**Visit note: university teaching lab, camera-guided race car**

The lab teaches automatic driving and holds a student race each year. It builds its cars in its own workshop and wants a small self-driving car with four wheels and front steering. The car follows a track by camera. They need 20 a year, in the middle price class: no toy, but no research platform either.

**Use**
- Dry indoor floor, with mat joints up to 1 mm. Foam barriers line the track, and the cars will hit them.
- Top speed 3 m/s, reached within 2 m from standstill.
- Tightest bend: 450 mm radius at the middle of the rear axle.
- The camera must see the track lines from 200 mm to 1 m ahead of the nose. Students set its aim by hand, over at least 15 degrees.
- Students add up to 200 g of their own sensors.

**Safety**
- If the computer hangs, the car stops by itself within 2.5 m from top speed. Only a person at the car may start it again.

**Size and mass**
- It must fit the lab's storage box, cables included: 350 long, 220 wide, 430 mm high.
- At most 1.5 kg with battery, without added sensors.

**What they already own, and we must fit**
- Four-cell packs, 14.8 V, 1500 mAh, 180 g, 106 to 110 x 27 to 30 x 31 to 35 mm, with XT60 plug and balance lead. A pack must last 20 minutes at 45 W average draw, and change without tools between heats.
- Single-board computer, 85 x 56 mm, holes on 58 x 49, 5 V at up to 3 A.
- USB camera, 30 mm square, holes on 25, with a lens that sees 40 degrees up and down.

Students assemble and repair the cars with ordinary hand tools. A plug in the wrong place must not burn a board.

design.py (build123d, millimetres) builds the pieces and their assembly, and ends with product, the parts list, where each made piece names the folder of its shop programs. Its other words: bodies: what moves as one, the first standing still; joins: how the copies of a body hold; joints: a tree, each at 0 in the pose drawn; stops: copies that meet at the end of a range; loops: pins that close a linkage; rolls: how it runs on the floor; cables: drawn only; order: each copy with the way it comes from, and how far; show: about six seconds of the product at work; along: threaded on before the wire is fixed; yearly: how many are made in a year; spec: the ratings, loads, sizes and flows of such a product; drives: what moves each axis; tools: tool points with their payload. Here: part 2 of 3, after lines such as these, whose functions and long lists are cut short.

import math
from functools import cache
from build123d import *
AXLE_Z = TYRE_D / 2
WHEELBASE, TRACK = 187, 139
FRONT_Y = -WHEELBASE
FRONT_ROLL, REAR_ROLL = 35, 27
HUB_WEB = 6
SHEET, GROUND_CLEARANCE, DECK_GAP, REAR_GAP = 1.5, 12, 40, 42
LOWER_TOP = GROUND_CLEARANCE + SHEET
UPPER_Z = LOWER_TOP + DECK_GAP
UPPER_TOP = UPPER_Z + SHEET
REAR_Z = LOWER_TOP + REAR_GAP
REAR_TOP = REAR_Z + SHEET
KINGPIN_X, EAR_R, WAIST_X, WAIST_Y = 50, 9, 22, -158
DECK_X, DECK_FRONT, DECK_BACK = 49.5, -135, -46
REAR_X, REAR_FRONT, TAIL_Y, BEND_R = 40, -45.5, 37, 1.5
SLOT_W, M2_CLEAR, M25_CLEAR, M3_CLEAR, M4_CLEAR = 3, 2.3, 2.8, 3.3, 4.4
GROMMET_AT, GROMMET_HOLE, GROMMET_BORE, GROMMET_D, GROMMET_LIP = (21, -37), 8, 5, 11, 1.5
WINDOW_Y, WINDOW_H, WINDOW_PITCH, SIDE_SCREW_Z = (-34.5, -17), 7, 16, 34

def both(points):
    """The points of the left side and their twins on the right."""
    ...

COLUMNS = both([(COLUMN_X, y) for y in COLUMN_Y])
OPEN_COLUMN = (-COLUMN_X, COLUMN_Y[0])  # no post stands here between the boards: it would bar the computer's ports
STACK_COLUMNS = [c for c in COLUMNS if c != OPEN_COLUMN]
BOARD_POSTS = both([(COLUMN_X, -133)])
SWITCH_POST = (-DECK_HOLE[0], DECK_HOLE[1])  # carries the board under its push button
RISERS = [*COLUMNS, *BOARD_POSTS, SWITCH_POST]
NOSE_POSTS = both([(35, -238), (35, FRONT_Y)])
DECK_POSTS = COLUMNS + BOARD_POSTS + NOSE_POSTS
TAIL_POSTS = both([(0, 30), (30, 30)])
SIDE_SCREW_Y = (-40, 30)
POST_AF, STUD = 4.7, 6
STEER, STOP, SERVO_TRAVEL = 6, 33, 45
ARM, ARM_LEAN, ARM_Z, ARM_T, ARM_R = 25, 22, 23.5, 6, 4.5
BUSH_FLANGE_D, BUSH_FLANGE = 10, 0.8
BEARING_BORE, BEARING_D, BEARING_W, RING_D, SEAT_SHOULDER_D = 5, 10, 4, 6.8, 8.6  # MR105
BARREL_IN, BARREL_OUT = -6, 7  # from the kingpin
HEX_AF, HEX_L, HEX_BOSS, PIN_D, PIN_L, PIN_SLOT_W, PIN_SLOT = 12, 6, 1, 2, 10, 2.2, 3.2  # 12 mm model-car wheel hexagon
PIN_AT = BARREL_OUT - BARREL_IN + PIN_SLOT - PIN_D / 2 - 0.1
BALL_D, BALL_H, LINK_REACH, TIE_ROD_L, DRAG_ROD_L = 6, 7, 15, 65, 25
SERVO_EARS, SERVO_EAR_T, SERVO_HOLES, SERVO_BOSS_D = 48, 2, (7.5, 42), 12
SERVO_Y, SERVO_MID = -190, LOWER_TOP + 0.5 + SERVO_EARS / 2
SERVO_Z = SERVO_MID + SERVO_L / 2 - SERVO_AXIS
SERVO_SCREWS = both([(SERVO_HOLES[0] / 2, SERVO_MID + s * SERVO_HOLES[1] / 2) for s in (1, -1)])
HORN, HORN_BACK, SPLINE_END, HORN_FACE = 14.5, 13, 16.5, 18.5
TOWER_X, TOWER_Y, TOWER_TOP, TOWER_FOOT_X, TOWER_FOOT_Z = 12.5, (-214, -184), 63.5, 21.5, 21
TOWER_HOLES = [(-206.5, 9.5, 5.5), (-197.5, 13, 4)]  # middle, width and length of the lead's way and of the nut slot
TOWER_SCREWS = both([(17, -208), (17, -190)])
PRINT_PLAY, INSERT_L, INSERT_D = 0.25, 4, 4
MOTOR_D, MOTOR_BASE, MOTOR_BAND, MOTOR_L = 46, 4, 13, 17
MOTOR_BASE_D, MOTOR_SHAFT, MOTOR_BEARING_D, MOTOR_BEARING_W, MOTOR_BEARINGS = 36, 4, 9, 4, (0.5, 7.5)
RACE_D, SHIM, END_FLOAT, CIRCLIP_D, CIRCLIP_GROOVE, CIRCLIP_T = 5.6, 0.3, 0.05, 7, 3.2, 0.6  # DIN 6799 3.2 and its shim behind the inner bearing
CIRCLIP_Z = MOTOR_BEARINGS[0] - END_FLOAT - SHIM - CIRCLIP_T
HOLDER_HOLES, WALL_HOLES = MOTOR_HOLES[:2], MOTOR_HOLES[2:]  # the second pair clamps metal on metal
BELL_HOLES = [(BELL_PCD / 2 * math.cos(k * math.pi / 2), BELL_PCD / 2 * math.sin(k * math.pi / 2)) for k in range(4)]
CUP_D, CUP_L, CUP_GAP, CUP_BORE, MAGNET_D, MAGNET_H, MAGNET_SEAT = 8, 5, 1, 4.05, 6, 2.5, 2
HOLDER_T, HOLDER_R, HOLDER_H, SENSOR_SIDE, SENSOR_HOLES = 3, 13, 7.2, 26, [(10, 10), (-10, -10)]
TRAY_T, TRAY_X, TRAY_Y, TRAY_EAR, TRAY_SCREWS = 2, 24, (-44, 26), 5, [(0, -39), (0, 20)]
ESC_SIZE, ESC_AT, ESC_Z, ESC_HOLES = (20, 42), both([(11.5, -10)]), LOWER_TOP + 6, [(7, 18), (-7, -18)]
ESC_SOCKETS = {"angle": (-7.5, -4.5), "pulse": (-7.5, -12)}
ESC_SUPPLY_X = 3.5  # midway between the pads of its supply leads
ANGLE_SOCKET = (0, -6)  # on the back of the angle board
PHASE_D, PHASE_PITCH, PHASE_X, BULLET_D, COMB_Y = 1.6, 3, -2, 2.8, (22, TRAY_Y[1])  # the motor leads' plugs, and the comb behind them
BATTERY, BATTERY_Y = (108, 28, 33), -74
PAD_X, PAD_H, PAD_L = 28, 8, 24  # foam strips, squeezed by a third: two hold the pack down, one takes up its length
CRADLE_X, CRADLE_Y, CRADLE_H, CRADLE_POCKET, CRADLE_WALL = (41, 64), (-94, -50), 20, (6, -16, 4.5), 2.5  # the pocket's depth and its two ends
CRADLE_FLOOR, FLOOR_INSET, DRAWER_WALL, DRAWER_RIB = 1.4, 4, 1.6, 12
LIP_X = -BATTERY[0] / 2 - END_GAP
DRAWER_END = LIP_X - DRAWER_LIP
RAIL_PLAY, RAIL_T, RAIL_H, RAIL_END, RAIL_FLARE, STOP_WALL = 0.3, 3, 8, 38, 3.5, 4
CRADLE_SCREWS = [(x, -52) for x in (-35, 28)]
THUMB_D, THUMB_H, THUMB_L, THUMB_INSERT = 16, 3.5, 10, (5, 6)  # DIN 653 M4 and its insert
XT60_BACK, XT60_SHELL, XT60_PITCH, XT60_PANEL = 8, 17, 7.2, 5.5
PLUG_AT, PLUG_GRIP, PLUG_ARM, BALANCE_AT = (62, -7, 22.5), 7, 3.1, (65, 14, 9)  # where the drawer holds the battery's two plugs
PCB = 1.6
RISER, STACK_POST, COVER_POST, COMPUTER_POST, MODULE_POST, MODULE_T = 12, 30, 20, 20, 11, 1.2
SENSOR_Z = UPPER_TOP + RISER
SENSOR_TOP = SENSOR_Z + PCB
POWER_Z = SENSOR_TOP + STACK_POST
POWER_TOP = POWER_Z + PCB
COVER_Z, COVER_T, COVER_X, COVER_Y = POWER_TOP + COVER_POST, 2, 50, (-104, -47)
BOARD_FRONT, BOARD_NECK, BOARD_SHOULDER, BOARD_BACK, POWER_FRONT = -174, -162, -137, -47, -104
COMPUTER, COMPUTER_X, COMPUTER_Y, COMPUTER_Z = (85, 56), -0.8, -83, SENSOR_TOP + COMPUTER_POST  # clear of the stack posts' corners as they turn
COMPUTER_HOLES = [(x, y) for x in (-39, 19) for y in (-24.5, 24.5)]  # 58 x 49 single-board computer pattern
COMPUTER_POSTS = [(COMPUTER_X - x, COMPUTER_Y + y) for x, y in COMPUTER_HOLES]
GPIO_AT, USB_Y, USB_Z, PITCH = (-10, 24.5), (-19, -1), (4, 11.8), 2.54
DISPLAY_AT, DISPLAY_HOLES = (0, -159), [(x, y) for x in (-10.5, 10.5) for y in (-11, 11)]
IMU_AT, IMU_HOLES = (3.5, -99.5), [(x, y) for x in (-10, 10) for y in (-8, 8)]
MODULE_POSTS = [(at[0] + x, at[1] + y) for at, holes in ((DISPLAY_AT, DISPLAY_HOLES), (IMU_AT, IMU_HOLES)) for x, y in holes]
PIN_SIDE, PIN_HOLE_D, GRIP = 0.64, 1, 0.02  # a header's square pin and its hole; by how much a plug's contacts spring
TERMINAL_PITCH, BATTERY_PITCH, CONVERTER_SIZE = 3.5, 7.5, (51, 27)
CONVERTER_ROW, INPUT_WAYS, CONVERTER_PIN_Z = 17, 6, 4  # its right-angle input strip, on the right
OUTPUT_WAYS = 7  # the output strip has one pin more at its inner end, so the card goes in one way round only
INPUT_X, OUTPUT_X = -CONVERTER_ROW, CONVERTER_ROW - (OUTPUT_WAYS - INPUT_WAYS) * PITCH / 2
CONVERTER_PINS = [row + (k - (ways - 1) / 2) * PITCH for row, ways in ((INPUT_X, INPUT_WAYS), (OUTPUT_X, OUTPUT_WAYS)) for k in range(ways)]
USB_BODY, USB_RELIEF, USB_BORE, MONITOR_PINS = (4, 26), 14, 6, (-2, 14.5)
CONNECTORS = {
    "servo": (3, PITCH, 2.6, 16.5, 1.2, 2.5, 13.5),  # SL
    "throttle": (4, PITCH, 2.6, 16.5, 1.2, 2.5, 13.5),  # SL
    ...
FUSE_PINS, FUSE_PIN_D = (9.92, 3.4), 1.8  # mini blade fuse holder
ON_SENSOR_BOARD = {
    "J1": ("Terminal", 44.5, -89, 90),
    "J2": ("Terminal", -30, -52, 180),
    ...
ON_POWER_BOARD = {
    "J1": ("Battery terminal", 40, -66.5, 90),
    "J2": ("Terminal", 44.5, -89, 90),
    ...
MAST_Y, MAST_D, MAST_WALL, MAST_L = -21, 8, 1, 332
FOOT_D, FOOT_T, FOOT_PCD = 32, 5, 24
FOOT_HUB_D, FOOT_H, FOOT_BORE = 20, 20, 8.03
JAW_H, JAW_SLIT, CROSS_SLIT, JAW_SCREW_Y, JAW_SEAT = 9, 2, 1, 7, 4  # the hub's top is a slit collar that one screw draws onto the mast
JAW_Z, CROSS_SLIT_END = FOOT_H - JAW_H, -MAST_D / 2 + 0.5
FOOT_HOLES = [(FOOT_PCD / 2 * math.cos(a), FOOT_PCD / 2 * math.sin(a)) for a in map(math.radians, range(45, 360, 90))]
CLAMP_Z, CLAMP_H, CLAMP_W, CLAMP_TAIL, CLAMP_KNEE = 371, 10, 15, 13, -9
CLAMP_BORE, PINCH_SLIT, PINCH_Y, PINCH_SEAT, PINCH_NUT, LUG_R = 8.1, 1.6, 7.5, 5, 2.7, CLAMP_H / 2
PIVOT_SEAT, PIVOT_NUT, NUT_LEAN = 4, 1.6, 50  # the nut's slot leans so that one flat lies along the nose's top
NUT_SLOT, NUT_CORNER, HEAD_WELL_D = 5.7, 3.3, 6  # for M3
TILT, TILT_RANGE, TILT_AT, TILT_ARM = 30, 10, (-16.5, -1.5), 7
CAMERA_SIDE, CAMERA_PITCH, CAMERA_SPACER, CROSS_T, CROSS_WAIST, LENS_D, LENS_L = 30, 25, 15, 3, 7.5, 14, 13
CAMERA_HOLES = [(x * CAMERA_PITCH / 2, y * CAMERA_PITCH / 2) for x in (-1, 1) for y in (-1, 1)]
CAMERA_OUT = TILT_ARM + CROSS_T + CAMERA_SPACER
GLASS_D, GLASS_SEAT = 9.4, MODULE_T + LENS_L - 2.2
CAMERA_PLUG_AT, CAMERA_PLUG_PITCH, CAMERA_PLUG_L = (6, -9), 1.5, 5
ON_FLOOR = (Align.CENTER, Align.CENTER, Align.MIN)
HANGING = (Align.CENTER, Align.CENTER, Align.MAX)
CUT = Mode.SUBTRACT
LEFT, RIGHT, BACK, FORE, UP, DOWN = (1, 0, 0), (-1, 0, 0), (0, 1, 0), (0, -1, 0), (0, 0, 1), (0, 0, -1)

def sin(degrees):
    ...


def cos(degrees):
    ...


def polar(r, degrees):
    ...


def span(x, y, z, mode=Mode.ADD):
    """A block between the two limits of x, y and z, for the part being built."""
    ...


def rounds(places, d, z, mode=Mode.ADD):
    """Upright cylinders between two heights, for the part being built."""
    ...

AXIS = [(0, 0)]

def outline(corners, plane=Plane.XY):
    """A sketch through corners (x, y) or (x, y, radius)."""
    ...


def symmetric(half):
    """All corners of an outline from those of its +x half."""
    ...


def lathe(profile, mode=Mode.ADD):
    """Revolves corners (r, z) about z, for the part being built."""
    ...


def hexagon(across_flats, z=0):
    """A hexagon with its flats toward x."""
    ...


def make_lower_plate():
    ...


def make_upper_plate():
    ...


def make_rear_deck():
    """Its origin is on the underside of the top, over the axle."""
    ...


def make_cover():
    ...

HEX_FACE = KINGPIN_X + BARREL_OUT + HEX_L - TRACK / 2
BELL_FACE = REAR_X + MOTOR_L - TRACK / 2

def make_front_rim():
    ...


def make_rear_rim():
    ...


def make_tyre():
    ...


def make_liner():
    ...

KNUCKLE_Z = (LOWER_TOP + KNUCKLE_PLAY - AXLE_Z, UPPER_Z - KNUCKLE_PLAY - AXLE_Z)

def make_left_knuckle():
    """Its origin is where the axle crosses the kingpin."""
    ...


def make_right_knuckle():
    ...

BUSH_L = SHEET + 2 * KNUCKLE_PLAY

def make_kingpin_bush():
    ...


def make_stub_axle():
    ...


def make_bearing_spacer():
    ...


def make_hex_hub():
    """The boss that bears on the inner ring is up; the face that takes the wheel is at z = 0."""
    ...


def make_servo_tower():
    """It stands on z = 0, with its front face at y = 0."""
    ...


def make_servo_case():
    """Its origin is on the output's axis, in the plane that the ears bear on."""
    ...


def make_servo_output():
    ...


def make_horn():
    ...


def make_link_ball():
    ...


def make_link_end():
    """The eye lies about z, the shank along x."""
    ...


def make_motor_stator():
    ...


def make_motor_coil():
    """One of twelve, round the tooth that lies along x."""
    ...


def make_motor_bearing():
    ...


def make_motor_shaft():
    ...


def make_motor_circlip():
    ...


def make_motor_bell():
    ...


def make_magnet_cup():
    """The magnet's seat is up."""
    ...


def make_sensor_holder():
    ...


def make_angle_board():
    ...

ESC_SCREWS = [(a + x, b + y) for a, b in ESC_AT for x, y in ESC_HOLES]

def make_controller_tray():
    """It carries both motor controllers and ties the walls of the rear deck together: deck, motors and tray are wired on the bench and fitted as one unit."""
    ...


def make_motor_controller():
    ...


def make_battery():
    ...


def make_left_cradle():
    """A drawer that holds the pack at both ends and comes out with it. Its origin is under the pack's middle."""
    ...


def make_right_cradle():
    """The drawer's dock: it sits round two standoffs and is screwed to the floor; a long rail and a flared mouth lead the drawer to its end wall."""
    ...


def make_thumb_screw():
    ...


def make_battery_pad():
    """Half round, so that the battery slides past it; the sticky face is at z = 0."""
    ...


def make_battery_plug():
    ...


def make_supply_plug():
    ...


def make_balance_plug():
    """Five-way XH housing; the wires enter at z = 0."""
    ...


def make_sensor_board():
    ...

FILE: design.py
def make_power_board():
    with BuildPart() as part:
        with BuildSketch():
            add(outline(symmetric([(DECK_X, POWER_FRONT, 2), (DECK_X, BOARD_BACK, 2)])))
            with Locations(*COLUMNS):
                Circle(M3_CLEAR / 2, mode=CUT)
            with Locations(ON_POWER_BOARD["F1"][1:3]), GridLocations(*FUSE_PINS, 2, 2):
                Circle(FUSE_PIN_D / 2, mode=CUT)
        extrude(amount=PCB)
    return part.part


def make_computer():
    """The side with the ports is up, at z = 0."""
    with BuildPart() as part:
        with BuildSketch():
            RectangleRounded(*COMPUTER, 3)
            with Locations(*COMPUTER_HOLES):
                Circle(M25_CLEAR / 2, mode=CUT)
        extrude(amount=-PCB)
        with Locations((*GPIO_AT, 0)):
            Box(20 * PITCH, 2 * PITCH, 2.5, align=ON_FLOOR)
        with Locations((-12, 2, 0)):  # processor
            Box(15, 15, 1.8, align=ON_FLOOR)
        with Locations((6, 2, 0), (-28, 10, 0)):  # memory, radio
            Box(10, 14, 1.2, align=ON_FLOOR)
        with Locations((-10, -23, -PCB)), GridLocations(4.2, 2.6, 12, 3):  # small parts on the back
            Box(2, 1.2, 0.6, align=HANGING)
        with Locations((33, -19, -PCB)), GridLocations(2.4, 3, 5, 5):
            Box(0.9, 0.9, 1.2, align=HANGING)
        with Locations((-18, -8, -PCB), (2, -9, -PCB), (-4, 10, -PCB)):
            Box(11, 11, 1, align=HANGING)
    return part.part


def make_computer_ports():
    """The metal shells: two double USB, network, video, supply, card slot and the pins at the board's end."""
    edge, side = COMPUTER[0] / 2, -COMPUTER[1] / 2
    with BuildPart() as part:
        for y in USB_Y:
            span((edge - 17.5, edge), (y - 7, y + 7), (0, 15.6))
            for z in USB_Z:
                span((edge - 10, edge), (y - 6, y + 6), (z - 2.25, z + 2.25), CUT)
        span((edge - 20, edge), (10, 25.5), (0, 13.5))
        span((edge - 14, edge), (12, 23.5), (3, 11), CUT)
        for x, width, height, depth in ((-6, 15, 5.6, 11), (-27, 9, 3.2, 7)):
            shell = [(x - width / 2, 0), (x + width / 2, 0), (x + width / 2, height - 1.5), (x + width / 2 - 1.5, height), (x - width / 2 + 1.5, height), (x - width / 2, height - 1.5)]
            extrude(outline(shell, Plane.XZ.offset(-side)), depth, dir=BACK)
            span((x - width / 2 + 1, x + width / 2 - 1), (side, side + depth - 2), (0.6, height - 1), CUT)
        span((-edge, -edge + 14), (-6, 8), (-PCB - 1.6, -PCB))
        with Locations((-edge + 3, 2, 0)), GridLocations(2, 2, 2, 8):
            Box(0.6, 0.6, 9, align=ON_FLOOR)
    return part.part


def make_usb_plug():
    """The nose points to -z from the mouth of the socket."""
    back = USB_BODY[1]
    with BuildPart() as part:
        span((-8, 8), (-3.5, 3.5), USB_BODY)
        fillet(part.edges().filter_by(Axis.Z), 1.2)
        for side in (1, -1):  # finger recesses
            span((-5, 5), (side * 3.2, side * 3.5), (USB_BODY[0] + 3, back - 6), CUT)
        with Locations((0, 0, USB_BODY[0])):  # USB-A shell
            Box(12 + GRIP, 4.5 + GRIP, 13.8, align=HANGING)
        lathe([(0, back), *[(3.4 - 0.4 * (k % 2), back + 2 * (k + step)) for k in range(USB_RELIEF // 2) for step in (0, 1)], (0, back + USB_RELIEF)])
        rounds(AXIS, 4, (back + USB_RELIEF - USB_BORE, back + USB_RELIEF), CUT)
    return part.part


def terminal(pitch, front, back, height):
    """Two-way screw terminal; the wires enter from -y."""
    with BuildPart() as part:
        extrude(outline([(-front, 0), (back, 0), (back, 0.6 * height), (0.55 * pitch, height), (-0.55 * pitch, height), (-front, 0.62 * height)], Plane.YZ), pitch, both=True)
        for x in (-pitch / 2, pitch / 2):
            span((x - 0.33 * pitch, x + 0.33 * pitch), (-front, 0), (0.15 * height, 0.53 * height), CUT)
            rounds([(x, 0)], 0.72 * pitch, (0.8 * height, height), CUT)
    return part.part


def make_terminal():
    return terminal(TERMINAL_PITCH, 4.5, 3.1, 9)


def make_battery_terminal():
    return terminal(BATTERY_PITCH, 6, 6, 18)


def locking_header(ways):
    """KK 254 header with its friction ramp behind the pins."""
    half = ways * PITCH / 2
    with BuildPart() as part:
        span((-half, half), (-2.9, 2.9), (0, 3.2))
        span((-half + 1, half - 1), (2, 2.9), (0, 11.7))
        with GridLocations(PITCH, 0, ways, 1):
            Box(PIN_SIDE, PIN_SIDE, 10.7, align=ON_FLOOR)
    return part.part


def plug_section(kind, z, grow=0):
    """A plug's outline; the rib on its back is its key and its catch."""
    ways, pitch, thick, _, wall, *_ = CONNECTORS[kind]
    w, t, rib = ways * pitch / 2 + wall / 2 + grow, thick / 2 + grow, ways * pitch / 4 + grow
    return outline(symmetric([(w, -t), (w, t), (rib, t), (rib, t + wall)]), Plane.XY.offset(z))


@cache
def socket(kind):
    ways, pitch, _, _, wall, floor, height = CONNECTORS[kind]
    with BuildPart() as part:
        extrude(plug_section(kind, 0, wall), height)
        extrude(plug_section(kind, floor, -GRIP / 2), height, mode=CUT)
        with GridLocations(pitch, 0, ways, 1):
            Box(pitch / 4, pitch / 4, (floor + height) / 2, align=ON_FLOOR)
    return part.part


@cache
def plug(kind):
    """As it sits in its socket."""
    ways, pitch, _, top, _, floor, _ = CONNECTORS[kind]
    with BuildPart() as part:
        extrude(plug_section(kind, floor), top - floor)
        with GridLocations(pitch, 0, ways, 1):
            Cylinder(0.35 * pitch, top, align=ON_FLOOR, mode=CUT)
    return part.part


def make_computer_socket():
    height = COMPUTER_POST - 2.5
    with BuildPart() as part:
        Box(20 * PITCH, 2 * PITCH, height, align=ON_FLOOR)
        with Locations((0, 0, height)), GridLocations(PITCH, PITCH, 20, 2):
            Box(1, 1, 6, align=HANGING, mode=CUT)
    return part.part


def make_monitor_module():
    """An upright board with a KK 254 header that points to +y; the ramp under its pins lets the plug on one way round only."""
    with BuildPart() as part:
        Box(6 * PITCH, PITCH, 2.5, align=ON_FLOOR)
        span((-8, 8), (-0.6, 0.6), (2.5, 21))
        span((-1.5, 1.5), (-1.6, -0.6), (8, 11))
        with Locations((MONITOR_PINS[0], 0.6, MONITOR_PINS[1])):
            Box(3 * PITCH, 3, PITCH, align=(Align.CENTER, Align.MIN, Align.CENTER))
            with GridLocations(PITCH, 0, 3, 1):
                Box(PIN_SIDE, 9, PIN_SIDE, align=(Align.CENTER, Align.MIN, Align.CENTER))
        x, z = MONITOR_PINS
        span((x - 2.8, x + 2.8), (0.6, 11.7), (z - 3, z - 2.1))
        span((x - 2.8, x + 2.8), (0.6, 3.6), (z - 3, z))
    return part.part


def make_monitor_plug():
    x, z = MONITOR_PINS
    with BuildPart() as part:
        span((x - 4.2, x + 4.2), (3.6, 17), (z - 3, z + 4))
        fillet(part.edges().filter_by(Axis.Y), 0.8)
        span((x - 3, x + 3), (3.6, 17), (z - 3, z - 2), CUT)
        with Locations((x, 0.6, z)), GridLocations(PITCH, 0, 3, 1):
            Box(PIN_SIDE - GRIP, 9.5, PIN_SIDE - GRIP, align=(Align.CENTER, Align.MIN, Align.CENTER), mode=CUT)
    return part.part


def make_trimmer():
    with BuildPart() as part:
        Box(9.5, 9.5, 5, align=ON_FLOOR)
        lathe([(0, 5), (3.7, 5), (3.4, 11, 0.5), (0, 11)])
        span((-2.2, 2.2), (-0.4, 0.4), (10, 11), CUT)
    return part.part


def switch_body(length, width, height, bush_d, bush):
    with BuildPart() as part:
        Box(length, width, height, align=ON_FLOOR)
        rounds(AXIS, bush_d, (height, height + bush))
        rounds(AXIS, 3, (height, height + bush), CUT)
    return part.part


def make_toggle_lever():
    with BuildPart() as part:
        Sphere(1.5)
        lathe([(0, 0), (0.9, 0), (1.3, 11.5, 1), (0, 11.5)])
    return part.part


def make_button_plunger():
    with BuildPart() as part:
        lathe([(0, 0), (1.45, 0), (1.45, 11.5, 0.4), (0, 11.5)])
    return part.part


def make_fuse_holder():
    with BuildPart() as part:
        Box(16, 6.7, 7.4, align=ON_FLOOR)
        with Locations((0, 0, 7.4)), GridLocations(8.1, 0, 2, 1):
            Box(2.8, 0.8, 7, align=HANGING, mode=CUT)
    return part.part


def make_fuse():
    """Mini blade fuse, standing in its holder."""
    with BuildPart() as part:
        span((-5.5, 5.5), (-1.5, 1.5), (7.4, 16))
        span((-5.5, 5.5), (-1.9, 1.9), (14.5, 16.2))
        with Locations((0, 0, 7.4)), GridLocations(8.1, 0, 2, 1):
            Box(2.8, 0.8 + GRIP, 6.8, align=HANGING)
    return part.part


def make_capacitor():
    with BuildPart() as part:
        lathe([(0, 0), (4, 0, 0.5), (4, 1.8), (3.6, 2.3), (4, 2.8), (4, 12.5, 0.6), (0, 12.5)])
    return part.part


def make_converter():
    """The bare card; its lower edge lies along x, which points to the car's right, and the regulator's side is up."""
    with BuildPart() as part:
        with BuildSketch():
            Rectangle(*CONVERTER_SIZE, align=(Align.CENTER, Align.MIN))
            with Locations(*[(-x, CONVERTER_PIN_Z) for x in CONVERTER_PINS]):
                Circle(PIN_HOLE_D / 2, mode=CUT)
        extrude(amount=MODULE_T)
    return part.part


def pin_strip(ways):
    """Right-angle pins; their tails point to -y, through the card."""
    half, tail = PIN_SIDE / 2, -PITCH / 2 - MODULE_T - 1.5
    with BuildPart() as part:
        Box(ways * PITCH, PITCH, 2.5, align=ON_FLOOR)
        for k in range(ways):
            x = (k - (ways - 1) / 2) * PITCH
            span((x - half, x + half), (-half, half), (0, CONVERTER_PIN_Z))
            span((x - half, x + half), (tail, half), (CONVERTER_PIN_Z - half, CONVERTER_PIN_Z + half))
    return part.part


def make_card_strip():
    return pin_strip(INPUT_WAYS)


def make_output_strip():
    return pin_strip(OUTPUT_WAYS)


def module(size, holes, header_y):
    """A small board that lies on four spacers, with its pin strip underneath."""
    with BuildPart() as part:
        with BuildSketch():
            RectangleRounded(*size, 1.5)
            with Locations(*holes):
                Circle(M2_CLEAR / 2, mode=CUT)
        extrude(amount=MODULE_T)
        with Locations((0, header_y, 0)):
            Box(4 * PITCH, PITCH, 2.4, align=HANGING)
    return part.part


def make_display():
    with BuildPart() as part:
        add(module((26, 27), DISPLAY_HOLES, DISPLAY_HOLES[1][1]))
        span((-12.8, 12.8), (-7.5, 8.3), (MODULE_T, MODULE_T + 1.6))
        span((-6, 6), (-13.5, -7.5), (MODULE_T, MODULE_T + 0.8))
    return part.part


def make_inertial_module():
    with BuildPart() as part:
        add(module((25, 21), IMU_HOLES, IMU_HOLES[1][1]))
        span((-2.6, 2.6), (-1.9, 1.9), (MODULE_T, MODULE_T + 1.1))
    return part.part


# ---------------------------------------------------------------- mast and camera

FOOT_PROFILE = [(FOOT_D / 2, 0), (FOOT_D / 2, FOOT_T - 0.4), (FOOT_D / 2 - 0.4, FOOT_T), (FOOT_HUB_D / 2, FOOT_T), (FOOT_HUB_D / 2, FOOT_H - 0.5), (FOOT_HUB_D / 2 - 0.5, FOOT_H)]


def make_mast_foot():
    with BuildPart() as part:
        lathe([(FOOT_BORE / 2, 0), *FOOT_PROFILE, (FOOT_BORE / 2 + 0.4, FOOT_H), (FOOT_BORE / 2, FOOT_H - 0.4)])
        rounds(FOOT_HOLES, 3, (0, FOOT_T), CUT)
        with Locations(Plane((0, JAW_SCREW_Y, JAW_Z + JAW_H / 2), z_dir=LEFT)):
            Cylinder(3 / 2, FOOT_HUB_D, align=ON_FLOOR, mode=CUT)
            Cylinder(M3_CLEAR / 2, FOOT_HUB_D, align=HANGING, mode=CUT)
            with Locations((0, 0, -JAW_SEAT)):
                Cylinder(HEAD_WELL_D / 2, FOOT_HUB_D, align=HANGING, mode=CUT)
        span((-JAW_SLIT / 2, JAW_SLIT / 2), (0, FOOT_D), (JAW_Z, FOOT_H), CUT)
        span((-FOOT_D, FOOT_D), (CROSS_SLIT_END, FOOT_D), (JAW_Z - CROSS_SLIT, JAW_Z), CUT)
    return part.part


def make_mast():
    with BuildPart() as part:
        rounds(AXIS, MAST_D, (0, MAST_L))
        rounds(AXIS, MAST_D - 2 * MAST_WALL, (0, MAST_L), CUT)
    return part.part


def from_pivot(ahead, above, tilt=TILT):
    """(y, z) in the clamp of a point given along and across the camera's line of sight, or a line of another tilt."""
    return TILT_AT[0] - ahead * cos(tilt) - above * sin(tilt), TILT_AT[1] - ahead * sin(tilt) + above * cos(tilt)


def make_camera_clamp():
    """Its origin is on the mast's axis, at half its height. The corners of its nose stop the tilt."""
    half, top = CLAMP_W / 2, CLAMP_H / 2
    nose = (TILT_ARM - LUG_R * sin(TILT_RANGE)) / cos(TILT_RANGE)
    with BuildPart() as part:
        extrude(outline([(CLAMP_TAIL, -top), (CLAMP_TAIL, top), (CLAMP_KNEE, top, 8), from_pivot(nose, LUG_R), from_pivot(nose, -LUG_R), (CLAMP_KNEE, -top, 4)], Plane.YZ), half, both=True)
        fillet(part.edges().filter_by(Axis.Z).group_by(Axis.Y)[-1], 5)
        # the right half of the nose makes room for the bracket's lug
        extrude(outline([from_pivot(-LUG_R - 0.4, -8), from_pivot(-LUG_R - 0.4, 8), from_pivot(10, 8), from_pivot(10, -8)], Plane.YZ), half, dir=RIGHT, mode=CUT)
        with Locations(Plane((0, *TILT_AT), z_dir=LEFT)):
            Cylinder(M3_CLEAR / 2, half - 1, align=ON_FLOOR, mode=CUT)
        slot = [from_pivot(ahead * NUT_SLOT / 2, above, NUT_LEAN) for ahead, above in ((-1, NUT_CORNER / 2), (0, NUT_CORNER), (1, NUT_CORNER / 2), (1, -CLAMP_H), (-1, -CLAMP_H))]
        extrude(outline(slot, Plane.YZ.offset(PIVOT_NUT)), 4.2, dir=LEFT, mode=CUT)
        bore = CLAMP_BORE / 2
        lathe([(0, -top), (bore + 0.4, -top), (bore, -top + 0.4), (bore, top), (0, top)], CUT)
        span((-PINCH_SLIT / 2, PINCH_SLIT / 2), (0, CLAMP_TAIL), (-top, top), CUT)
        with Locations(Plane((-PINCH_SEAT, PINCH_Y, 0), z_dir=LEFT)):
            Cylinder(M3_CLEAR / 2, PINCH_SEAT + half - 1, align=ON_FLOOR, mode=CUT)
            Cylinder(HEAD_WELL_D / 2, half, align=HANGING, mode=CUT)
        span((PINCH_NUT, PINCH_NUT + 2.6), (PINCH_Y - NUT_SLOT / 2, PINCH_Y + NUT_SLOT / 2), (-top, NUT_CORNER), CUT)
    return part.part


def make_camera_bracket():
    """Its origin is on the tilt axis (x); the camera looks along +z."""
    corner, tip = CAMERA_PITCH / 2, 3
    with BuildPart() as part:
        with BuildSketch(Plane.XY.offset(TILT_ARM)):
            with BuildLine():
                for turn in range(0, 360, 90):
                    a, b, c, d, e = (Vector(*p).rotate(Axis.Z, turn) for p in (
                        (corner + tip * cos(45), -corner + tip * sin(45)), (CROSS_WAIST + 3, 0), (corner + tip * cos(45), corner - tip * sin(45)),
                        (corner + tip * cos(45), corner + tip * sin(45)), (corner - tip * cos(45), corner + tip * sin(45))))
                    ThreePointArc(a, b, c)
                    ThreePointArc(c, d, e)
            make_face()
            with Locations(*CAMERA_HOLES):
                Circle(M2_CLEAR / 2, mode=CUT)
        extrude(amount=CROSS_T)
        extrude(outline([(-LUG_R, TILT_ARM), (-LUG_R, -LUG_R, LUG_R - 0.1), (LUG_R, -LUG_R, LUG_R - 0.1), (LUG_R, TILT_ARM)], Plane.YZ), CLAMP_W / 2, dir=RIGHT)
        with Locations(Plane((-PIVOT_SEAT, 0, 0), z_dir=LEFT)):
            Cylinder(M3_CLEAR / 2, PIVOT_SEAT, align=ON_FLOOR, mode=CUT)
            Cylinder(HEAD_WELL_D / 2, CLAMP_W, align=HANGING, mode=CUT)
    return part.part


def make_camera():
    with BuildPart() as part:
        with BuildSketch():
            RectangleRounded(CAMERA_SIDE, CAMERA_SIDE, 1.5)
            with Locations(*CAMERA_HOLES):
                Circle(M2_CLEAR / 2, mode=CUT)
        extrude(amount=MODULE_T)
        span((-7, 7), (-7, 7), (MODULE_T, 4))  # M12 lens holder
        with BuildSketch(Plane.XY.offset(MODULE_T)):
            SlotOverall(22, 4)
        extrude(amount=2.8)
        end = MODULE_T + LENS_L
        lathe([(0, 4), (6, 4), (6, end - 6), (LENS_D / 2, end - 5.5), (LENS_D / 2, end, 0.6), (5, end), (4.2, end - 1), (4.2, end - 1.2), (GLASS_D / 2, end - 1.2), (GLASS_D / 2, GLASS_SEAT), (0, GLASS_SEAT)])
        with Locations((0, 0, MODULE_T)), GridLocations(3, 23, 5, 2):
            Box(1.2, 2, 0.7, align=ON_FLOOR)
        with Locations((*CAMERA_PLUG_AT, 0)), GridLocations(CAMERA_PLUG_PITCH, 0, 4, 1):
            Box(PIN_SIDE, PIN_SIDE, 3.5, align=HANGING)
    return part.part


def make_lens_glass():
    """The front element; the barrel's lip holds its rim."""
    rim = GLASS_SEAT + 1
    with BuildPart() as part:
        with BuildSketch(Plane.XZ):
            with BuildLine():
                Polyline((0, rim + 0.9), (0, GLASS_SEAT), (GLASS_D / 2, GLASS_SEAT), (GLASS_D / 2, rim), (4.1, rim))
                TangentArc((0, rim + 0.9), (4.1, rim), tangent=(1, 0))
            make_face()
        revolve(axis=Axis.Z)
    return part.part


def make_camera_plug():
    with BuildPart() as part:
        Box(5 * CAMERA_PLUG_PITCH, 3.5, CAMERA_PLUG_L, align=HANGING)
        with GridLocations(CAMERA_PLUG_PITCH, 0, 4, 1):
            Box(PIN_SIDE - GRIP, PIN_SIDE - GRIP, CAMERA_PLUG_L, align=HANGING, mode=CUT)
    return part.part


# ---------------------------------------------------------------- standard parts


@cache
def screw(d, length, head_d, head_h, crown=0.6):
    with BuildPart() as part:
        lathe([(0, -length), (0.38 * d, -length), (d / 2, -length + 0.12 * d), (d / 2, 0), (head_d / 2, 0), (head_d / 2, head_h, crown * head_h), (0, head_h)])
        extrude(hexagon(0.66 * d, head_h), -0.55 * head_h, mode=CUT)
    return part.part


def button(length):
    return screw(3, length, 5.7, 1.65, 0.85)


def pan(d, length):
    return screw(d, length, {2: 4, 2.2: 4.2, 2.5: 5, 3: 5.6}[d], {2: 1.6, 2.2: 1.8, 2.5: 2.1, 3: 2.4}[d], 0.5)


@cache
def nut(d, across_flats, height, collar=0):
    with BuildPart() as part:
        extrude(hexagon(across_flats), height)
        rounds(AXIS, across_flats - 0.4, (0, height + collar))
        rounds(AXIS, d, (0, height + collar), CUT)
    return part.part


@cache
def pin(d, low, high, bore=0):
    with BuildPart() as part:
        lathe([(bore / 2, low), (d / 2, low), (d / 2, high), (bore / 2, high)])
    return part.part


def tapped_depth(d, length):
    return min(3 * d, length / 2)


@cache
def standoff(d, across_flats, length, stud=False):
    """Tapped at the top; at the bottom tapped too, or with a stud."""
    depth = 7 if stud else tapped_depth(d, length)
    with BuildPart() as part:
        extrude(hexagon(across_flats), length)
        rounds(AXIS, d, (length - depth, length), CUT)
        rounds(AXIS, d, (-STUD, 0) if stud else (0, depth), Mode.ADD if stud else CUT)
    return part.part


def make_grommet():
    """Its groove takes the sheet, from z = 0 up."""
    bore, groove, r, top = GROMMET_BORE / 2, GROMMET_HOLE / 2, GROMMET_D / 2, SHEET + GROMMET_LIP
    with BuildPart() as part:
        lathe([(bore, -GROMMET_LIP, 0.8), (r, -GROMMET_LIP, 1), (r, 0), (groove, 0), (groove, SHEET), (r, SHEET), (r, top, 1), (bore, top, 0.8)])
    return part.part


def ball_row(play=0):
    with BuildPart() as part, Locations((0, 0, BEARING_W / 2)):
        Torus((BEARING_BORE + BEARING_D) / 4, 0.7 + play)
    return part.part


def make_inner_ring():
    with BuildPart() as part:
        add(pin(RING_D, 0, BEARING_W, BEARING_BORE))
        add(ball_row())
    return part.part


def make_outer_ring():
    r, shield = RING_D / 2 + 0.05, SEAT_SHOULDER_D / 2
    with BuildPart() as part:
        lathe([(r, 0.3), (shield, 0.3), (shield, 0), (BEARING_D / 2, 0), (BEARING_D / 2, BEARING_W), (shield, BEARING_W), (shield, BEARING_W - 0.3), (r, BEARING_W - 0.3)])
        add(ball_row(0.03), mode=CUT)
    return part.part


# ---------------------------------------------------------------- places


def aim(at, way, x_dir=None):
    """A place whose z points the given way."""
    return Plane(at, x_dir=x_dir, z_dir=way).location


def point(place, *local):
    return [round(v, 3) for v in (place * Pos(*local)).position]


def heading(place, local=UP):
    return [round(v, 6) for v in (place * Pos(*local)).position - place.position]


def upright(points, z, way=UP):
    return [aim((x, y, z), way, LEFT) for x, y in points]


def solve(miss, low, high):
    """Where miss changes its sign between low and high."""
    for _ in range(50):
        middle = (low + high) / 2
        low, high = (middle, high) if miss(middle) * miss(low) > 0 else (low, middle)
    return low


TIE_Z, DRAG_Z = ARM_Z - BALL_H / 2, ARM_Z + ARM_T + BALL_H / 2


def arm_ball(side, angle, z):
    x, y = polar(ARM, 90 + side * ARM_LEAN + angle)
    return Vector(side * KINGPIN_X + x, FRONT_Y + y, z)


def horn_ball(angle):
    return Vector(-HORN * sin(angle), SERVO_Y + HORN_FACE + BALL_H / 2, SERVO_Z - HORN * cos(angle))


TIE_L = (arm_ball(1, 0, 0) - arm_ball(-1, 0, 0)).length
DRAG_L = (arm_ball(1, 0, DRAG_Z) - horn_ball(0)).length


def right_angle(left):
    return solve(lambda a: (arm_ball(1, left, 0) - arm_ball(-1, a, 0)).length - TIE_L, -45, 45)


def horn_angle(left):
    return solve(lambda a: (arm_ball(1, left, DRAG_Z) - horn_ball(a)).length - DRAG_L, -70, 70)


def link_ends(a, b, eye_a, eye_b):
    """The places of a link's two ends, whose eyes lie about the given ways."""
    along = (b - a).normalized()
    return [aim(at, Vector(eye) - way * way.dot(Vector(eye)), way) for at, way, eye in ((a, along, eye_a), (b, -along, eye_b))]


def rod_between(a, b, length):
    along = (b - a).normalized()
    return aim((a + b) / 2 + along * length / 2, along)


SIDES = (1, -1)
ANGLES = (STEER, right_angle(STEER))
knuckles = [Pos(s * KINGPIN_X, FRONT_Y, AXLE_Z) * Rot(0, 0, a) for s, a in zip(SIDES, ANGLES)]
hubs = [k * aim((0, 0, 0), (s, 0, 0), (0, s, 0)) * Rot(0, 0, FRONT_ROLL) for s, k in zip(SIDES, knuckles)]
motors = [aim((s * REAR_X, 0, AXLE_Z), (s, 0, 0), (0, s, 0)) for s in SIDES]
front_wheels = [h * Pos(0, 0, TRACK / 2 - KINGPIN_X) for h in hubs]
bells = [m * Rot(0, 0, REAR_ROLL) for m in motors]
rear_wheels = [b * Pos(0, 0, TRACK / 2 - REAR_X) for b in bells]
holders = [m * aim((0, 0, -SHEET), DOWN, RIGHT) for m in motors]
angle_boards = [h * aim((0, 0, HOLDER_H + PCB), DOWN, RIGHT) for h in holders]
knuckle_ends = [k * aim((0, 0, z), way, LEFT) for k in knuckles for z, way in zip(KNUCKLE_Z, (DOWN, UP))]

bearings = [h * Pos(0, 0, z) for h in hubs for z in (BARREL_IN, BARREL_OUT - BEARING_W)]
servo = aim((0, SERVO_Y, SERVO_Z), BACK, RIGHT)
horn = servo * Rot(0, 0, horn_angle(STEER))
tie_balls = [arm_ball(s, a, TIE_Z) for s, a in zip(SIDES, ANGLES)]
drag_balls = [arm_ball(1, STEER, DRAG_Z), horn_ball(horn_angle(STEER))]
links = link_ends(*tie_balls, UP, UP) + link_ends(*drag_balls, UP, BACK)
angle_sockets = [b * aim((*ANGLE_SOCKET, 0), DOWN, LEFT) for b in angle_boards]
esc_sockets = {kind: [p * Pos(*at, PCB) * Rot(0, 0, 90) for p in upright(ESC_AT, ESC_Z)] for kind, at in ESC_SOCKETS.items()}
bay = Pos(0, BATTERY_Y, LOWER_TOP)
computer = aim((COMPUTER_X, COMPUTER_Y, COMPUTER_Z), DOWN, RIGHT)
usb_plug = computer * aim((COMPUTER[0] / 2, USB_Y[0], USB_Z[0]), LEFT, BACK)
mast = Pos(0, MAST_Y, REAR_TOP)
clamp = Pos(0, MAST_Y, CLAMP_Z)
bracket = clamp * aim((0, *TILT_AT), (0, -cos(TILT), -sin(TILT)), LEFT)
nut_slot = bracket * Rot(NUT_LEAN - TILT, 0, 0)
camera = bracket * Pos(0, 0, CAMERA_OUT)
xt60_plug = bay * Pos(*PLUG_AT) * Rot(0, 0, 180)
balance_plug = bay * aim(BALANCE_AT, LEFT, BACK)
module_z = SENSOR_TOP + MODULE_POST


def mounted(piece):
    """The places of a piece on the two boards, the sensor board's first."""
    return [Pos(x, y, z) * Rot(0, 0, angle) for table, z in ((ON_SENSOR_BOARD, SENSOR_TOP), (ON_POWER_BOARD, POWER_TOP)) for name, x, y, angle in table.values() if name == piece]


floor_screws = upright(DECK_POSTS + TAIL_POSTS + TRAY_SCREWS + CRADLE_SCREWS, GROUND_CLEARANCE, DOWN)
side_screws = [(s, y) for s in SIDES for y in SIDE_SCREW_Y]

if __name__ == "__main__":
    tyre, liner, front_rim, rear_rim = make_tyre(), make_liner(), make_front_rim(), make_rear_rim()
    bush, axle, spacer, hex_hub = make_kingpin_bush(), make_stub_axle(), make_bearing_spacer(), make_hex_hub()
    inner_ring, outer_ring, ball, link_end = make_inner_ring(), make_outer_ring(), make_link_ball(), make_link_end()
    stator, coil, motor_bearing, bell = make_motor_stator(), make_motor_coil(), make_motor_bearing(), make_motor_bell()
    cup, holder, angle_board, controller = make_magnet_cup(), make_sensor_holder(), make_angle_board(), make_motor_controller()
    motor_shaft, circlip, pad = make_motor_shaft(), make_motor_circlip(), make_battery_pad()
    small_terminal, trimmer = make_terminal(), make_trimmer()
    header_3, header_4 = locking_header(3), locking_header(4)
    insert, lock_nut, plain_nut = pin(INSERT_D, -INSERT_L, 0, 3), nut(3, 5.5, 2.4, 1.6), nut(3, 5.5, 2.4)
    assembly = Compound(children=[
        Pos(0, 0, GROUND_CLEARANCE) * make_lower_plate(),  # Lower plate-1
        Pos(0, 0, UPPER_Z) * make_upper_plate(),  # Upper plate-1
        Pos(0, 0, REAR_Z) * make_rear_deck(),  # Rear deck-1
        *[p * make_grommet() for p in upright(both([GROMMET_AT]), REAR_Z)],  # Grommet
        *[p * standoff(3, POST_AF, DECK_GAP) for p in upright(DECK_POSTS, LOWER_TOP)],  # Deck standoff
        *[p * standoff(3, POST_AF, REAR_GAP) for p in upright(TAIL_POSTS, LOWER_TOP)],  # Tail standoff
        *[p * button(6) for p in floor_screws],  # Floor screw
        *[p * button(6) for p in upright(NOSE_POSTS, UPPER_TOP) + upright(TAIL_POSTS, REAR_TOP)],  # Deck screw
        Pos(0, TOWER_Y[0], LOWER_TOP) * make_servo_tower(),  # Servo tower-1
        *[p * insert for p in upright(TOWER_SCREWS, LOWER_TOP, DOWN)],  # Tower insert
        *[p * button(10) for p in upright(TOWER_SCREWS, GROUND_CLEARANCE, DOWN)],  # Tower screw
        servo * make_servo_case(),  # Servo case-1
        horn * make_servo_output(),  # Servo output-1
        *[aim((x, SERVO_Y + SERVO_EAR_T, z), BACK, LEFT) * screw(2.5, 10, 4.5, 2.5, 0.1) for x, z in SERVO_SCREWS],  # Servo screw
        *[aim((x, TOWER_HOLES[1][0] + TOWER_HOLES[1][2] / 2, z), FORE, LEFT) * nut(2.5, 5, 2) for x, z in SERVO_SCREWS],  # Servo nut
        horn * make_horn(),  # Horn-1
        horn * Pos(0, 0, HORN_FACE) * button(6),  # Horn screw-1
        horn * Pos(0, -HORN, HORN_FACE + BALL_H) * button(10),  # Ball screw-1
        knuckles[0] * make_left_knuckle(),  # Left knuckle-1
        knuckles[1] * make_right_knuckle(),  # Right knuckle-1
        *[p * insert for p in knuckle_ends],  # Knuckle insert
        *[p * bush for p in knuckle_ends],  # Kingpin bush
        *[p * Pos(0, 0, BUSH_L + BUSH_FLANGE) * button(8) for p in knuckle_ends],  # Kingpin screw
        *[p * outer_ring for p in bearings],  # Outer ring
        *[p * inner_ring for p in bearings],  # Inner ring
        *[h * Pos(0, 0, BARREL_IN + BEARING_W) * spacer for h in hubs],  # Bearing spacer
        *[h * Pos(0, 0, BARREL_IN) * axle for h in hubs],  # Stub axle
        *[h * aim((0, 0, BARREL_IN + PIN_AT), BACK) * Pos(0, 0, -PIN_L / 2) * pin(PIN_D, 0, PIN_L) for h in hubs],  # Hub pin
        *[h * aim((0, 0, BARREL_OUT + HEX_L), DOWN, LEFT) * hex_hub for h in hubs],  # Hex hub
        *[w * front_rim for w in front_wheels],  # Front rim
        *[w * Pos(0, 0, HEX_FACE + HUB_WEB) * nut(4, 7, 3.2, 1.8) for w in front_wheels],  # Wheel nut
        *[w * rear_rim for w in rear_wheels],  # Rear rim
        *[w * Pos(x, y, BELL_FACE + HUB_WEB) * screw(2.5, 10, 4.5, 2.5, 0.1) for w in rear_wheels for x, y in BELL_HOLES],  # Wheel screw
        *[w * tyre for w in front_wheels + rear_wheels],  # Tyre
        *[w * liner for w in front_wheels + rear_wheels],  # Liner
        *[p * ball for p in (*map(Pos, tie_balls), Pos(drag_balls[0]), aim(drag_balls[1], BACK))],  # Link ball
        *[p * link_end for p in links],  # Link end
        *[p * aim((LINK_REACH, 0, 0), LEFT, UP) * plain_nut for p in links],  # Link nut
        rod_between(*tie_balls, TIE_ROD_L) * pin(3, -TIE_ROD_L, 0),  # Tie rod-1
        rod_between(*drag_balls, DRAG_ROD_L) * pin(3, -DRAG_ROD_L, 0),  # Drag rod-1
        aim(tie_balls[0] - Vector(0, 0, BALL_H / 2), DOWN) * button(25),  # Left arm screw-1
        aim(tie_balls[1] - Vector(0, 0, BALL_H / 2), DOWN) * button(18),  # Right arm screw-1
        *[Pos(b.X, b.Y, z) * lock_nut for b, z in zip(tie_balls, (DRAG_Z + BALL_H / 2, ARM_Z + ARM_T))],  # Arm nut
        *[m * stator for m in motors],  # Motor stator
        *[m * Rot(0, 0, 30 * k) * coil for m in motors for k in range(12)],  # Motor coil
        *[m * Pos(0, 0, z) * motor_bearing for m in motors for z in MOTOR_BEARINGS],  # Motor bearing
        *[b * bell for b in bells],  # Motor bell
        *[b * motor_shaft for b in bells],  # Motor shaft
        *[b * pin(RACE_D, CIRCLIP_Z + CIRCLIP_T, CIRCLIP_Z + CIRCLIP_T + SHIM, MOTOR_SHAFT) for b in bells],  # Motor shim
        *[b * Pos(0, 0, CIRCLIP_Z) * circlip for b in bells],  # Motor circlip
        *[b * aim((0, 0, -CUP_GAP), DOWN) * cup for b in bells],  # Magnet cup
        *[b * aim((0, 0, MAGNET_SEAT - CUP_GAP - CUP_L), DOWN) * pin(MAGNET_D, 0, MAGNET_H) for b in bells],  # Magnet
        *[h * holder for h in holders],  # Sensor holder
        *[h * Pos(x, y, 0) * button(5) for h in holders for x, y in WALL_HOLES],  # Motor screw
        *[h * Pos(x, y, HOLDER_T) * button(8) for h in holders for x, y in HOLDER_HOLES],  # Holder screw
        *[p * angle_board for p in angle_boards],  # Angle board
        *[p * socket("angle") for p in angle_sockets],  # Angle socket
        *[p * plug("angle") for p in angle_sockets + esc_sockets["angle"]],  # Angle plug
        *[p * plug("pulse") for p in esc_sockets["pulse"]],  # Pulse plug
        *[h * Pos(x, y, HOLDER_H + PCB) * pan(2.2, 6.5) for h in holders for x, y in SENSOR_HOLES],  # Angle board screw
        Pos(0, 0, LOWER_TOP) * make_controller_tray(),  # Controller tray-1
        *[p * insert for p in upright(TRAY_SCREWS, LOWER_TOP, DOWN) + [aim((s * (REAR_X - SHEET), y, SIDE_SCREW_Z), (s, 0, 0)) for s, y in side_screws]],  # Tray insert
        *[aim((s * REAR_X, y, SIDE_SCREW_Z), (s, 0, 0)) * button(6) for s, y in side_screws],  # Side screw
        *[p * controller for p in upright(ESC_AT, ESC_Z)],  # Motor controller
        *[p * pan(2.2, 6.5) for p in upright(ESC_SCREWS, ESC_Z + PCB)],  # Controller screw
        bay * Pos(0, 0, CRADLE_FLOOR) * make_battery(),  # Battery-1
        bay * make_left_cradle(),  # Left cradle-1
        bay * make_right_cradle(),  # Right cradle-1
        *[p * insert for p in upright(CRADLE_SCREWS, LOWER_TOP, DOWN)],  # Cradle insert
        bay * aim((DRAWER_END, 0, CRADLE_H / 2), RIGHT) * pin(THUMB_INSERT[0], -THUMB_INSERT[1], 0, 4),  # Drawer insert-1
        bay * aim((DRAWER_END - STOP_WALL, 0, CRADLE_H / 2), RIGHT) * make_thumb_screw(),  # Thumb screw-1
        *[p * pad for p in [*upright(both([(PAD_X, BATTERY_Y)]), UPPER_Z), bay * aim((LIP_X, 0, CRADLE_H - PAD_H), RIGHT, UP)]],  # Battery pad
        xt60_plug * make_battery_plug(),  # Battery plug-1
        xt60_plug * make_supply_plug(),  # Supply plug-1
        balance_plug * make_balance_plug(),  # Balance plug-1
        *[p * standoff(3, POST_AF, RISER, True) for p in upright(RISERS, UPPER_TOP)],  # Riser
        aim((*SWITCH_POST, UPPER_Z), DOWN, LEFT) * lock_nut,  # Riser nut-1
        Pos(0, 0, SENSOR_Z) * make_sensor_board(),  # Sensor board-1
        *[p * pan(3, 6) for p in upright([*BOARD_POSTS, OPEN_COLUMN, SWITCH_POST], SENSOR_TOP)],  # Board screw
        *[p * standoff(3, POST_AF, STACK_POST, True) for p in upright(STACK_COLUMNS, SENSOR_TOP)],  # Stack post
        Pos(0, 0, POWER_Z) * make_power_board(),  # Power board-1
        *[p * standoff(3, 5.5, COVER_POST, True) for p in upright(COLUMNS, POWER_TOP)],  # Cover post
        aim((*OPEN_COLUMN, POWER_Z), DOWN, LEFT) * lock_nut,  # Post nut-1
        Pos(0, 0, COVER_Z) * make_cover(),  # Cover-1
        *[p * pan(3, 8) for p in upright(COLUMNS, COVER_Z + COVER_T)],  # Cover screw
        *[p * standoff(2.5, 4.7, COMPUTER_POST) for p in upright(COMPUTER_POSTS, SENSOR_TOP)],  # Computer post
        *[p * pan(2.5, 6) for p in upright(COMPUTER_POSTS, SENSOR_Z, DOWN) + upright(COMPUTER_POSTS, COMPUTER_Z + PCB)],  # Computer screw
        computer * make_computer(),  # Computer-1
        computer * make_computer_ports(),  # Computer ports-1
        usb_plug * make_usb_plug(),  # USB plug-1
        *[p * standoff(2, 4, MODULE_POST) for p in upright(MODULE_POSTS, SENSOR_TOP)],  # Module post
        *[p * pan(2, 6) for p in upright(MODULE_POSTS, SENSOR_Z, DOWN) + upright(MODULE_POSTS, module_z + MODULE_T)],  # Module screw
        Pos(*DISPLAY_AT, module_z) * make_display(),  # Display-1
        Pos(*IMU_AT, module_z) * make_inertial_module(),  # Inertial module-1
        *[p * small_terminal for p in mounted("Terminal")],  # Terminal
        *[p * header_3 for p in mounted("Header 3")],  # Header 3
        *[p * header_4 for p in mounted("Header 4")],  # Header 4
        mounted("Header 6")[0] * locking_header(6),  # Header 6-1
        mounted("Servo socket")[0] * socket("servo"),  # Servo socket-1
        mounted("Servo socket")[0] * plug("servo"),  # Servo plug-1
        mounted("Throttle socket")[0] * socket("throttle"),  # Throttle socket-1
        mounted("Throttle socket")[0] * plug("throttle"),  # Throttle plug-1
        *[p * socket("stop") for p in mounted("Stop socket")],  # Stop socket
        *[p * plug("stop") for p in mounted("Stop socket")],  # Stop plug
        *[p * trimmer for p in mounted("Trimmer")],  # Trimmer
        mounted("Computer socket")[0] * make_computer_socket(),  # Computer socket-1
        mounted("Monitor module")[0] * make_monitor_module(),  # Monitor module-1
        mounted("Monitor module")[0] * make_monitor_plug(),  # Monitor plug-1
        mounted("Toggle switch")[0] * switch_body(9, 7, 10, 5.5, 5),  # Toggle switch-1
        mounted("Toggle switch")[0] * Pos(0, 0, 14) * Rot(0, 12, 0) * make_toggle_lever(),  # Toggle lever-1
        mounted("Push button")[0] * switch_body(8, 6.5, 9.5, 4.8, 6),  # Push button-1
        mounted("Push button")[0] * Pos(0, 0, 9.5) * make_button_plunger(),  # Button plunger-1
        mounted("Battery terminal")[0] * make_battery_terminal(),  # Battery terminal-1
        mounted("Fuse holder")[0] * make_fuse_holder(),  # Fuse holder-1
        mounted("Fuse holder")[0] * make_fuse(),  # Fuse-1
        mounted("Capacitor")[0] * make_capacitor(),  # Capacitor-1
        mounted("Converter")[0] * aim((0, -PITCH / 2 - MODULE_T, 0), BACK, RIGHT) * make_converter(),  # Converter-1
        mounted("Converter")[0] * Pos(INPUT_X, 0, 0) * make_card_strip(),  # Card strip-1
        mounted("Converter")[0] * Pos(OUTPUT_X, 0, 0) * make_output_strip(),  # Output strip-1
        mast * make_mast_foot(),  # Mast foot-1
        *[mast * p * button(6) for p in upright(FOOT_HOLES, -SHEET, DOWN)],  # Foot screw
        mast * aim((-JAW_SEAT, JAW_SCREW_Y, JAW_Z + JAW_H / 2), RIGHT) * screw(3, 12, 5.5, 3, 0.1),  # Mast clamp screw-1
        mast * make_mast(),  # Mast-1
        clamp * make_camera_clamp(),  # Camera clamp-1
        clamp * aim((-PINCH_SEAT, PINCH_Y, 0), RIGHT) * screw(3, 10, 5.5, 3, 0.1),  # Pinch screw-1
        clamp * aim((PINCH_NUT, PINCH_Y, 0), LEFT, BACK) * plain_nut,  # Pinch nut-1
        nut_slot * aim((PIVOT_NUT, 0, 0), LEFT, UP) * lock_nut,  # Pivot nut-1
        clamp * aim((-PIVOT_SEAT, *TILT_AT), RIGHT) * screw(3, 10, 5.5, 3, 0.1),  # Pivot screw-1
        bracket * make_camera_bracket(),  # Camera bracket-1
        *[bracket * p * standoff(2, 4.7, CAMERA_SPACER) for p in upright(CAMERA_HOLES, TILT_ARM + CROSS_T)],  # Camera spacer
        *[bracket * p * pan(2, 8) for p in upright(CAMERA_HOLES, TILT_ARM, DOWN)],  # Spacer screw
        *[bracket * p * pan(2, 6) for p in upright(CAMERA_HOLES, CAMERA_OUT + MODULE_T)],  # Camera screw
        camera * make_camera(),  # Camera-1
        camera * make_lens_glass(),  # Lens glass-1
        camera * Pos(*CAMERA_PLUG_AT) * make_camera_plug(),  # Camera plug-1
    ])

# ---------------------------------------------------------------- wiring

SIGNAL_D = 1.2
WIRE_COLOURS = {"black": "#161616", "red": "#c8201e", "orange": "#f28c1e", "brown": "#6b3418", "yellow": "#eac418", "white": "#eeeeee", "blue": "#1560b8", "grey": "#808488", "green": "#1f8a3c"}


def wire(d, colour, points, body="frame"):
    """A cable through the points, each passed in the direction from the one before to the one after."""
    p = [Vector(*q) for q in points]
    ways = [((p[min(k + 1, len(p) - 1)] - p[k]).normalized() if k < len(p) - 1 else Vector()) + ((p[k] - p[k - 1]).normalized() if k else Vector()) for k in range(len(p))]
    bodies = body if isinstance(body, list) else [body] * len(p)
    return {"d": d, "finish": WIRE_COLOURS[colour] + " plastic", "through": [[b, [round(v, 2) for v in q], [round(v, 3) for v in w.normalized()]] for b, q, w in zip(bodies, p, ways)]}


def bundle(d, colours, points, across, tails=None):
    """Wires side by side. across: the way in which they are spread, one for all points or one for each; tails: where each goes on alone."""
    spread = across if isinstance(across, list) else [across] * len(points)
    middle = (len(colours) - 1) / 2
    return [wire(d, colour, [Vector(*p) + Vector(a) * (k - middle) * (d + 0.1) for p, a in zip(points, spread)] + (tails[k] if tails else [])) for k, colour in enumerate(colours)]


def pole(place, side, out=0):
    """Where a wire lies in a small terminal, or so far in front of it."""
    return point(place, side * TERMINAL_PITCH / 2, -1 - out, 3.1)


sensor_5v, sensor_6v, power_5v, left_esc, right_esc, power_6v = mounted("Terminal")[:6]
battery_terminal, monitor = mounted("Battery terminal")[0], mounted("Monitor module")[0]
BATTERY_END, ESC_TOP = BATTERY[0] / 2, ESC_Z + PCB


def plug_pole(side, z):
    return point(xt60_plug, 0, side * XT60_PITCH / 2, z)


def battery_pole(side, out=0):
    return point(battery_terminal, side * BATTERY_PITCH / 2, -1 - out, 7)


XT60_TOP = XT60_BACK + XT60_SHELL
sleeved = [[plug_pole(side, XT60_TOP), plug_pole(side, XT60_TOP + 6), end] for side, end in ((1, (67, -81, 79)), (-1, (67, -73.5, 79)))]
supply_leads = [
    wire(3.4, "red", [(BATTERY_END, -67.5, 42.5), (62, -67.3, 45.5), (69.5, -68.8, 50), (75.5, -72, 46), (78.5, -76.5, 37.5), (78, -80.3, 29), (75.7, -83, 22.5), (70, -84.4, 20), (64.3, -84.6, 22.3),
                      plug_pole(1, -8), plug_pole(1, 0)]),
    wire(3.4, "black", [(BATTERY_END, -63.5, 45), (62, -63, 49), (69, -64, 54.5), (76, -66.5, 50.5), (79, -69.5, 40.5), (78, -72.5, 29.5), (75.7, -75.3, 22.5), (70, -77, 20), (64.3, -77.4, 22.3),
                        plug_pole(-1, -8), plug_pole(-1, 0)]),
    wire(4.8, "red", [plug_pole(1, -8), plug_pole(1, 0)]),
    wire(4.8, "black", [plug_pole(-1, -8), plug_pole(-1, 0)]),
    wire(3.4, "red", [*sleeved[0], (74, -76, 93), (70, -72.5, 106), (60, -70.5, 111), battery_pole(-1, 7), battery_pole(-1)]),
    wire(3.4, "black", [*sleeved[1], (74, -68.5, 93), (70, -65, 106), (60, -63, 111), battery_pole(1, 7), battery_pole(1)]),
    *[wire(5, "black", points) for points in sleeved],
]
balance_leads = [
    wire(1.5, colour, [(BATTERY_END, -61.5, 38 + 0.8 * k), (62, -61 + 0.8 * k, 38.5 + 0.8 * k), (73, -60.5 + 1.6 * k, 38.5), (79, -60 + 2.3 * k, 31), point(balance_plug, 2.5 * k, 0, 9), point(balance_plug, 2.5 * k, 0, 0)])
    for k, colour in zip(range(-2, 3), ("black", "blue", "white", "yellow", "red"))
]
rail_leads = [
    wire(2.2, colour, [pole(power_5v, s), pole(power_5v, s, 8), *[(x, -89 + s * TERMINAL_PITCH / 2, z) for x, z in ((64, 100), (68, 90), (64, 78))], pole(sensor_5v, s, 8), pole(sensor_5v, s)])
    for s, colour in ((-1, "red"), (1, "black"))
] + [
    wire(1.8, colour, [pole(power_6v, s), pole(power_6v, s, 6), *[(-30 - s * TERMINAL_PITCH / 2, y, z) for y, z in ((-37, 98), (-35, 88), (-37, 77))], pole(sensor_6v, s, 6), pole(sensor_6v, s)])
    for s, colour in ((-1, "red"), (1, "black"))
]
ferrules = [wire(3, "white", [pole(place, s, out) for out in (3.6, 9)]) for place in (power_5v, sensor_5v) for s in (-1, 1)]
controller_leads = [
    wire(2, colour, [pole(terminal_at, s), pole(terminal_at, s, 7), (x0 - 1.75 * s, -32, 94), (x1 - 1.75 * s, -35, 80),
                     *[(x - 1.1 * s, y, REAR_Z + z) for z in (10, 4, -2, -7)], (x2 - 1.5 * s, -32, 33), (x2 - 1.5 * s, -29.5, ESC_TOP)])
    for terminal_at, (x, y), x0, x1, x2 in zip((left_esc, right_esc), both([GROMMET_AT]), (29, 2), (25, -11), [x + ESC_SUPPLY_X for x, _ in ESC_AT])
    for s, colour in ((-1, "red"), (1, "black"))
]
BULLET_Y, BULLET_Z = (ESC_AT[0][1] + ESC_SIZE[1] / 2, COMB_Y[0] - 0.5), ESC_TOP + BULLET_D / 2
phase_leads, bullet_plugs = [], []
for s, (x, _), top in zip(SIDES, ESC_AT, (52, 42)):
    x, beside, fan = x + PHASE_X, s * (REAR_X + MOTOR_BASE / 2), Vector(-s * PHASE_PITCH / (PHASE_D + 0.1), 0, 0)
    phase_leads += bundle(PHASE_D, ("black", "red", "yellow"), [
        (beside, 15.3, 42), (beside, 21, 43), (beside, 33, 43), (s * 40.5, 41, (top + 3 * 43) / 4), (s * 33, 47, top - 2), (s * 23, 52, top - 1), (x + s * 3, 51, top - 11), (x, 42, BULLET_Z + 4),
        *[(x, y, BULLET_Z) for y in (COMB_Y[1] + 6, COMB_Y[1], BULLET_Y[0])]], [(0, -0.6, 1), UP, UP, UP, UP, (-s * 0.4, 0, 1), (-s * 1.2, 0, 0.4), fan, fan, fan, fan])
    bullet_plugs += [wire(BULLET_D, "black", [(x + k * PHASE_PITCH, y, BULLET_Z) for y in BULLET_Y]) for k in (-1, 0, 1)]


def contacts(kind, place, across):
    """Where wires leave a socket's pins and its plug, and how they are spread there."""
    _, pitch, _, top, _, floor, height = CONNECTORS[kind]
    return [point(place, 0, 0, z) for z in ((floor + height) / 2, top + 1)], [Vector(across) * pitch] * 2


def plugged(d, colours, begin, points, across, end=([], []), tails=None):
    """A bundle from the contacts of one socket, to those of another."""
    spread = [v / (d + 0.1) for v in begin[1]] + [Vector(a).normalized() for a in across] + [v / (d + 0.1) for v in end[1]]
    return bundle(d, colours, begin[0] + points + end[0][::-1], spread, tails)


# Each angle lead lies in a loop, and is long enough to be plugged with the tray held 50 clear of the deck
ANGLE_LOOP = [(17, 0, 27), (10, 1, 30), (5, 3, 36), (5, 4, 44), (12, 2, 49), (20, -3, 48), (24, -9, 43)]
HALF_TWIST = [FORE, (2, -3, 3), (3, 0, 1), (2, 2, -1)]  # the angle boards face opposite ways, so the left lead turns over: red is on pin 1 of both
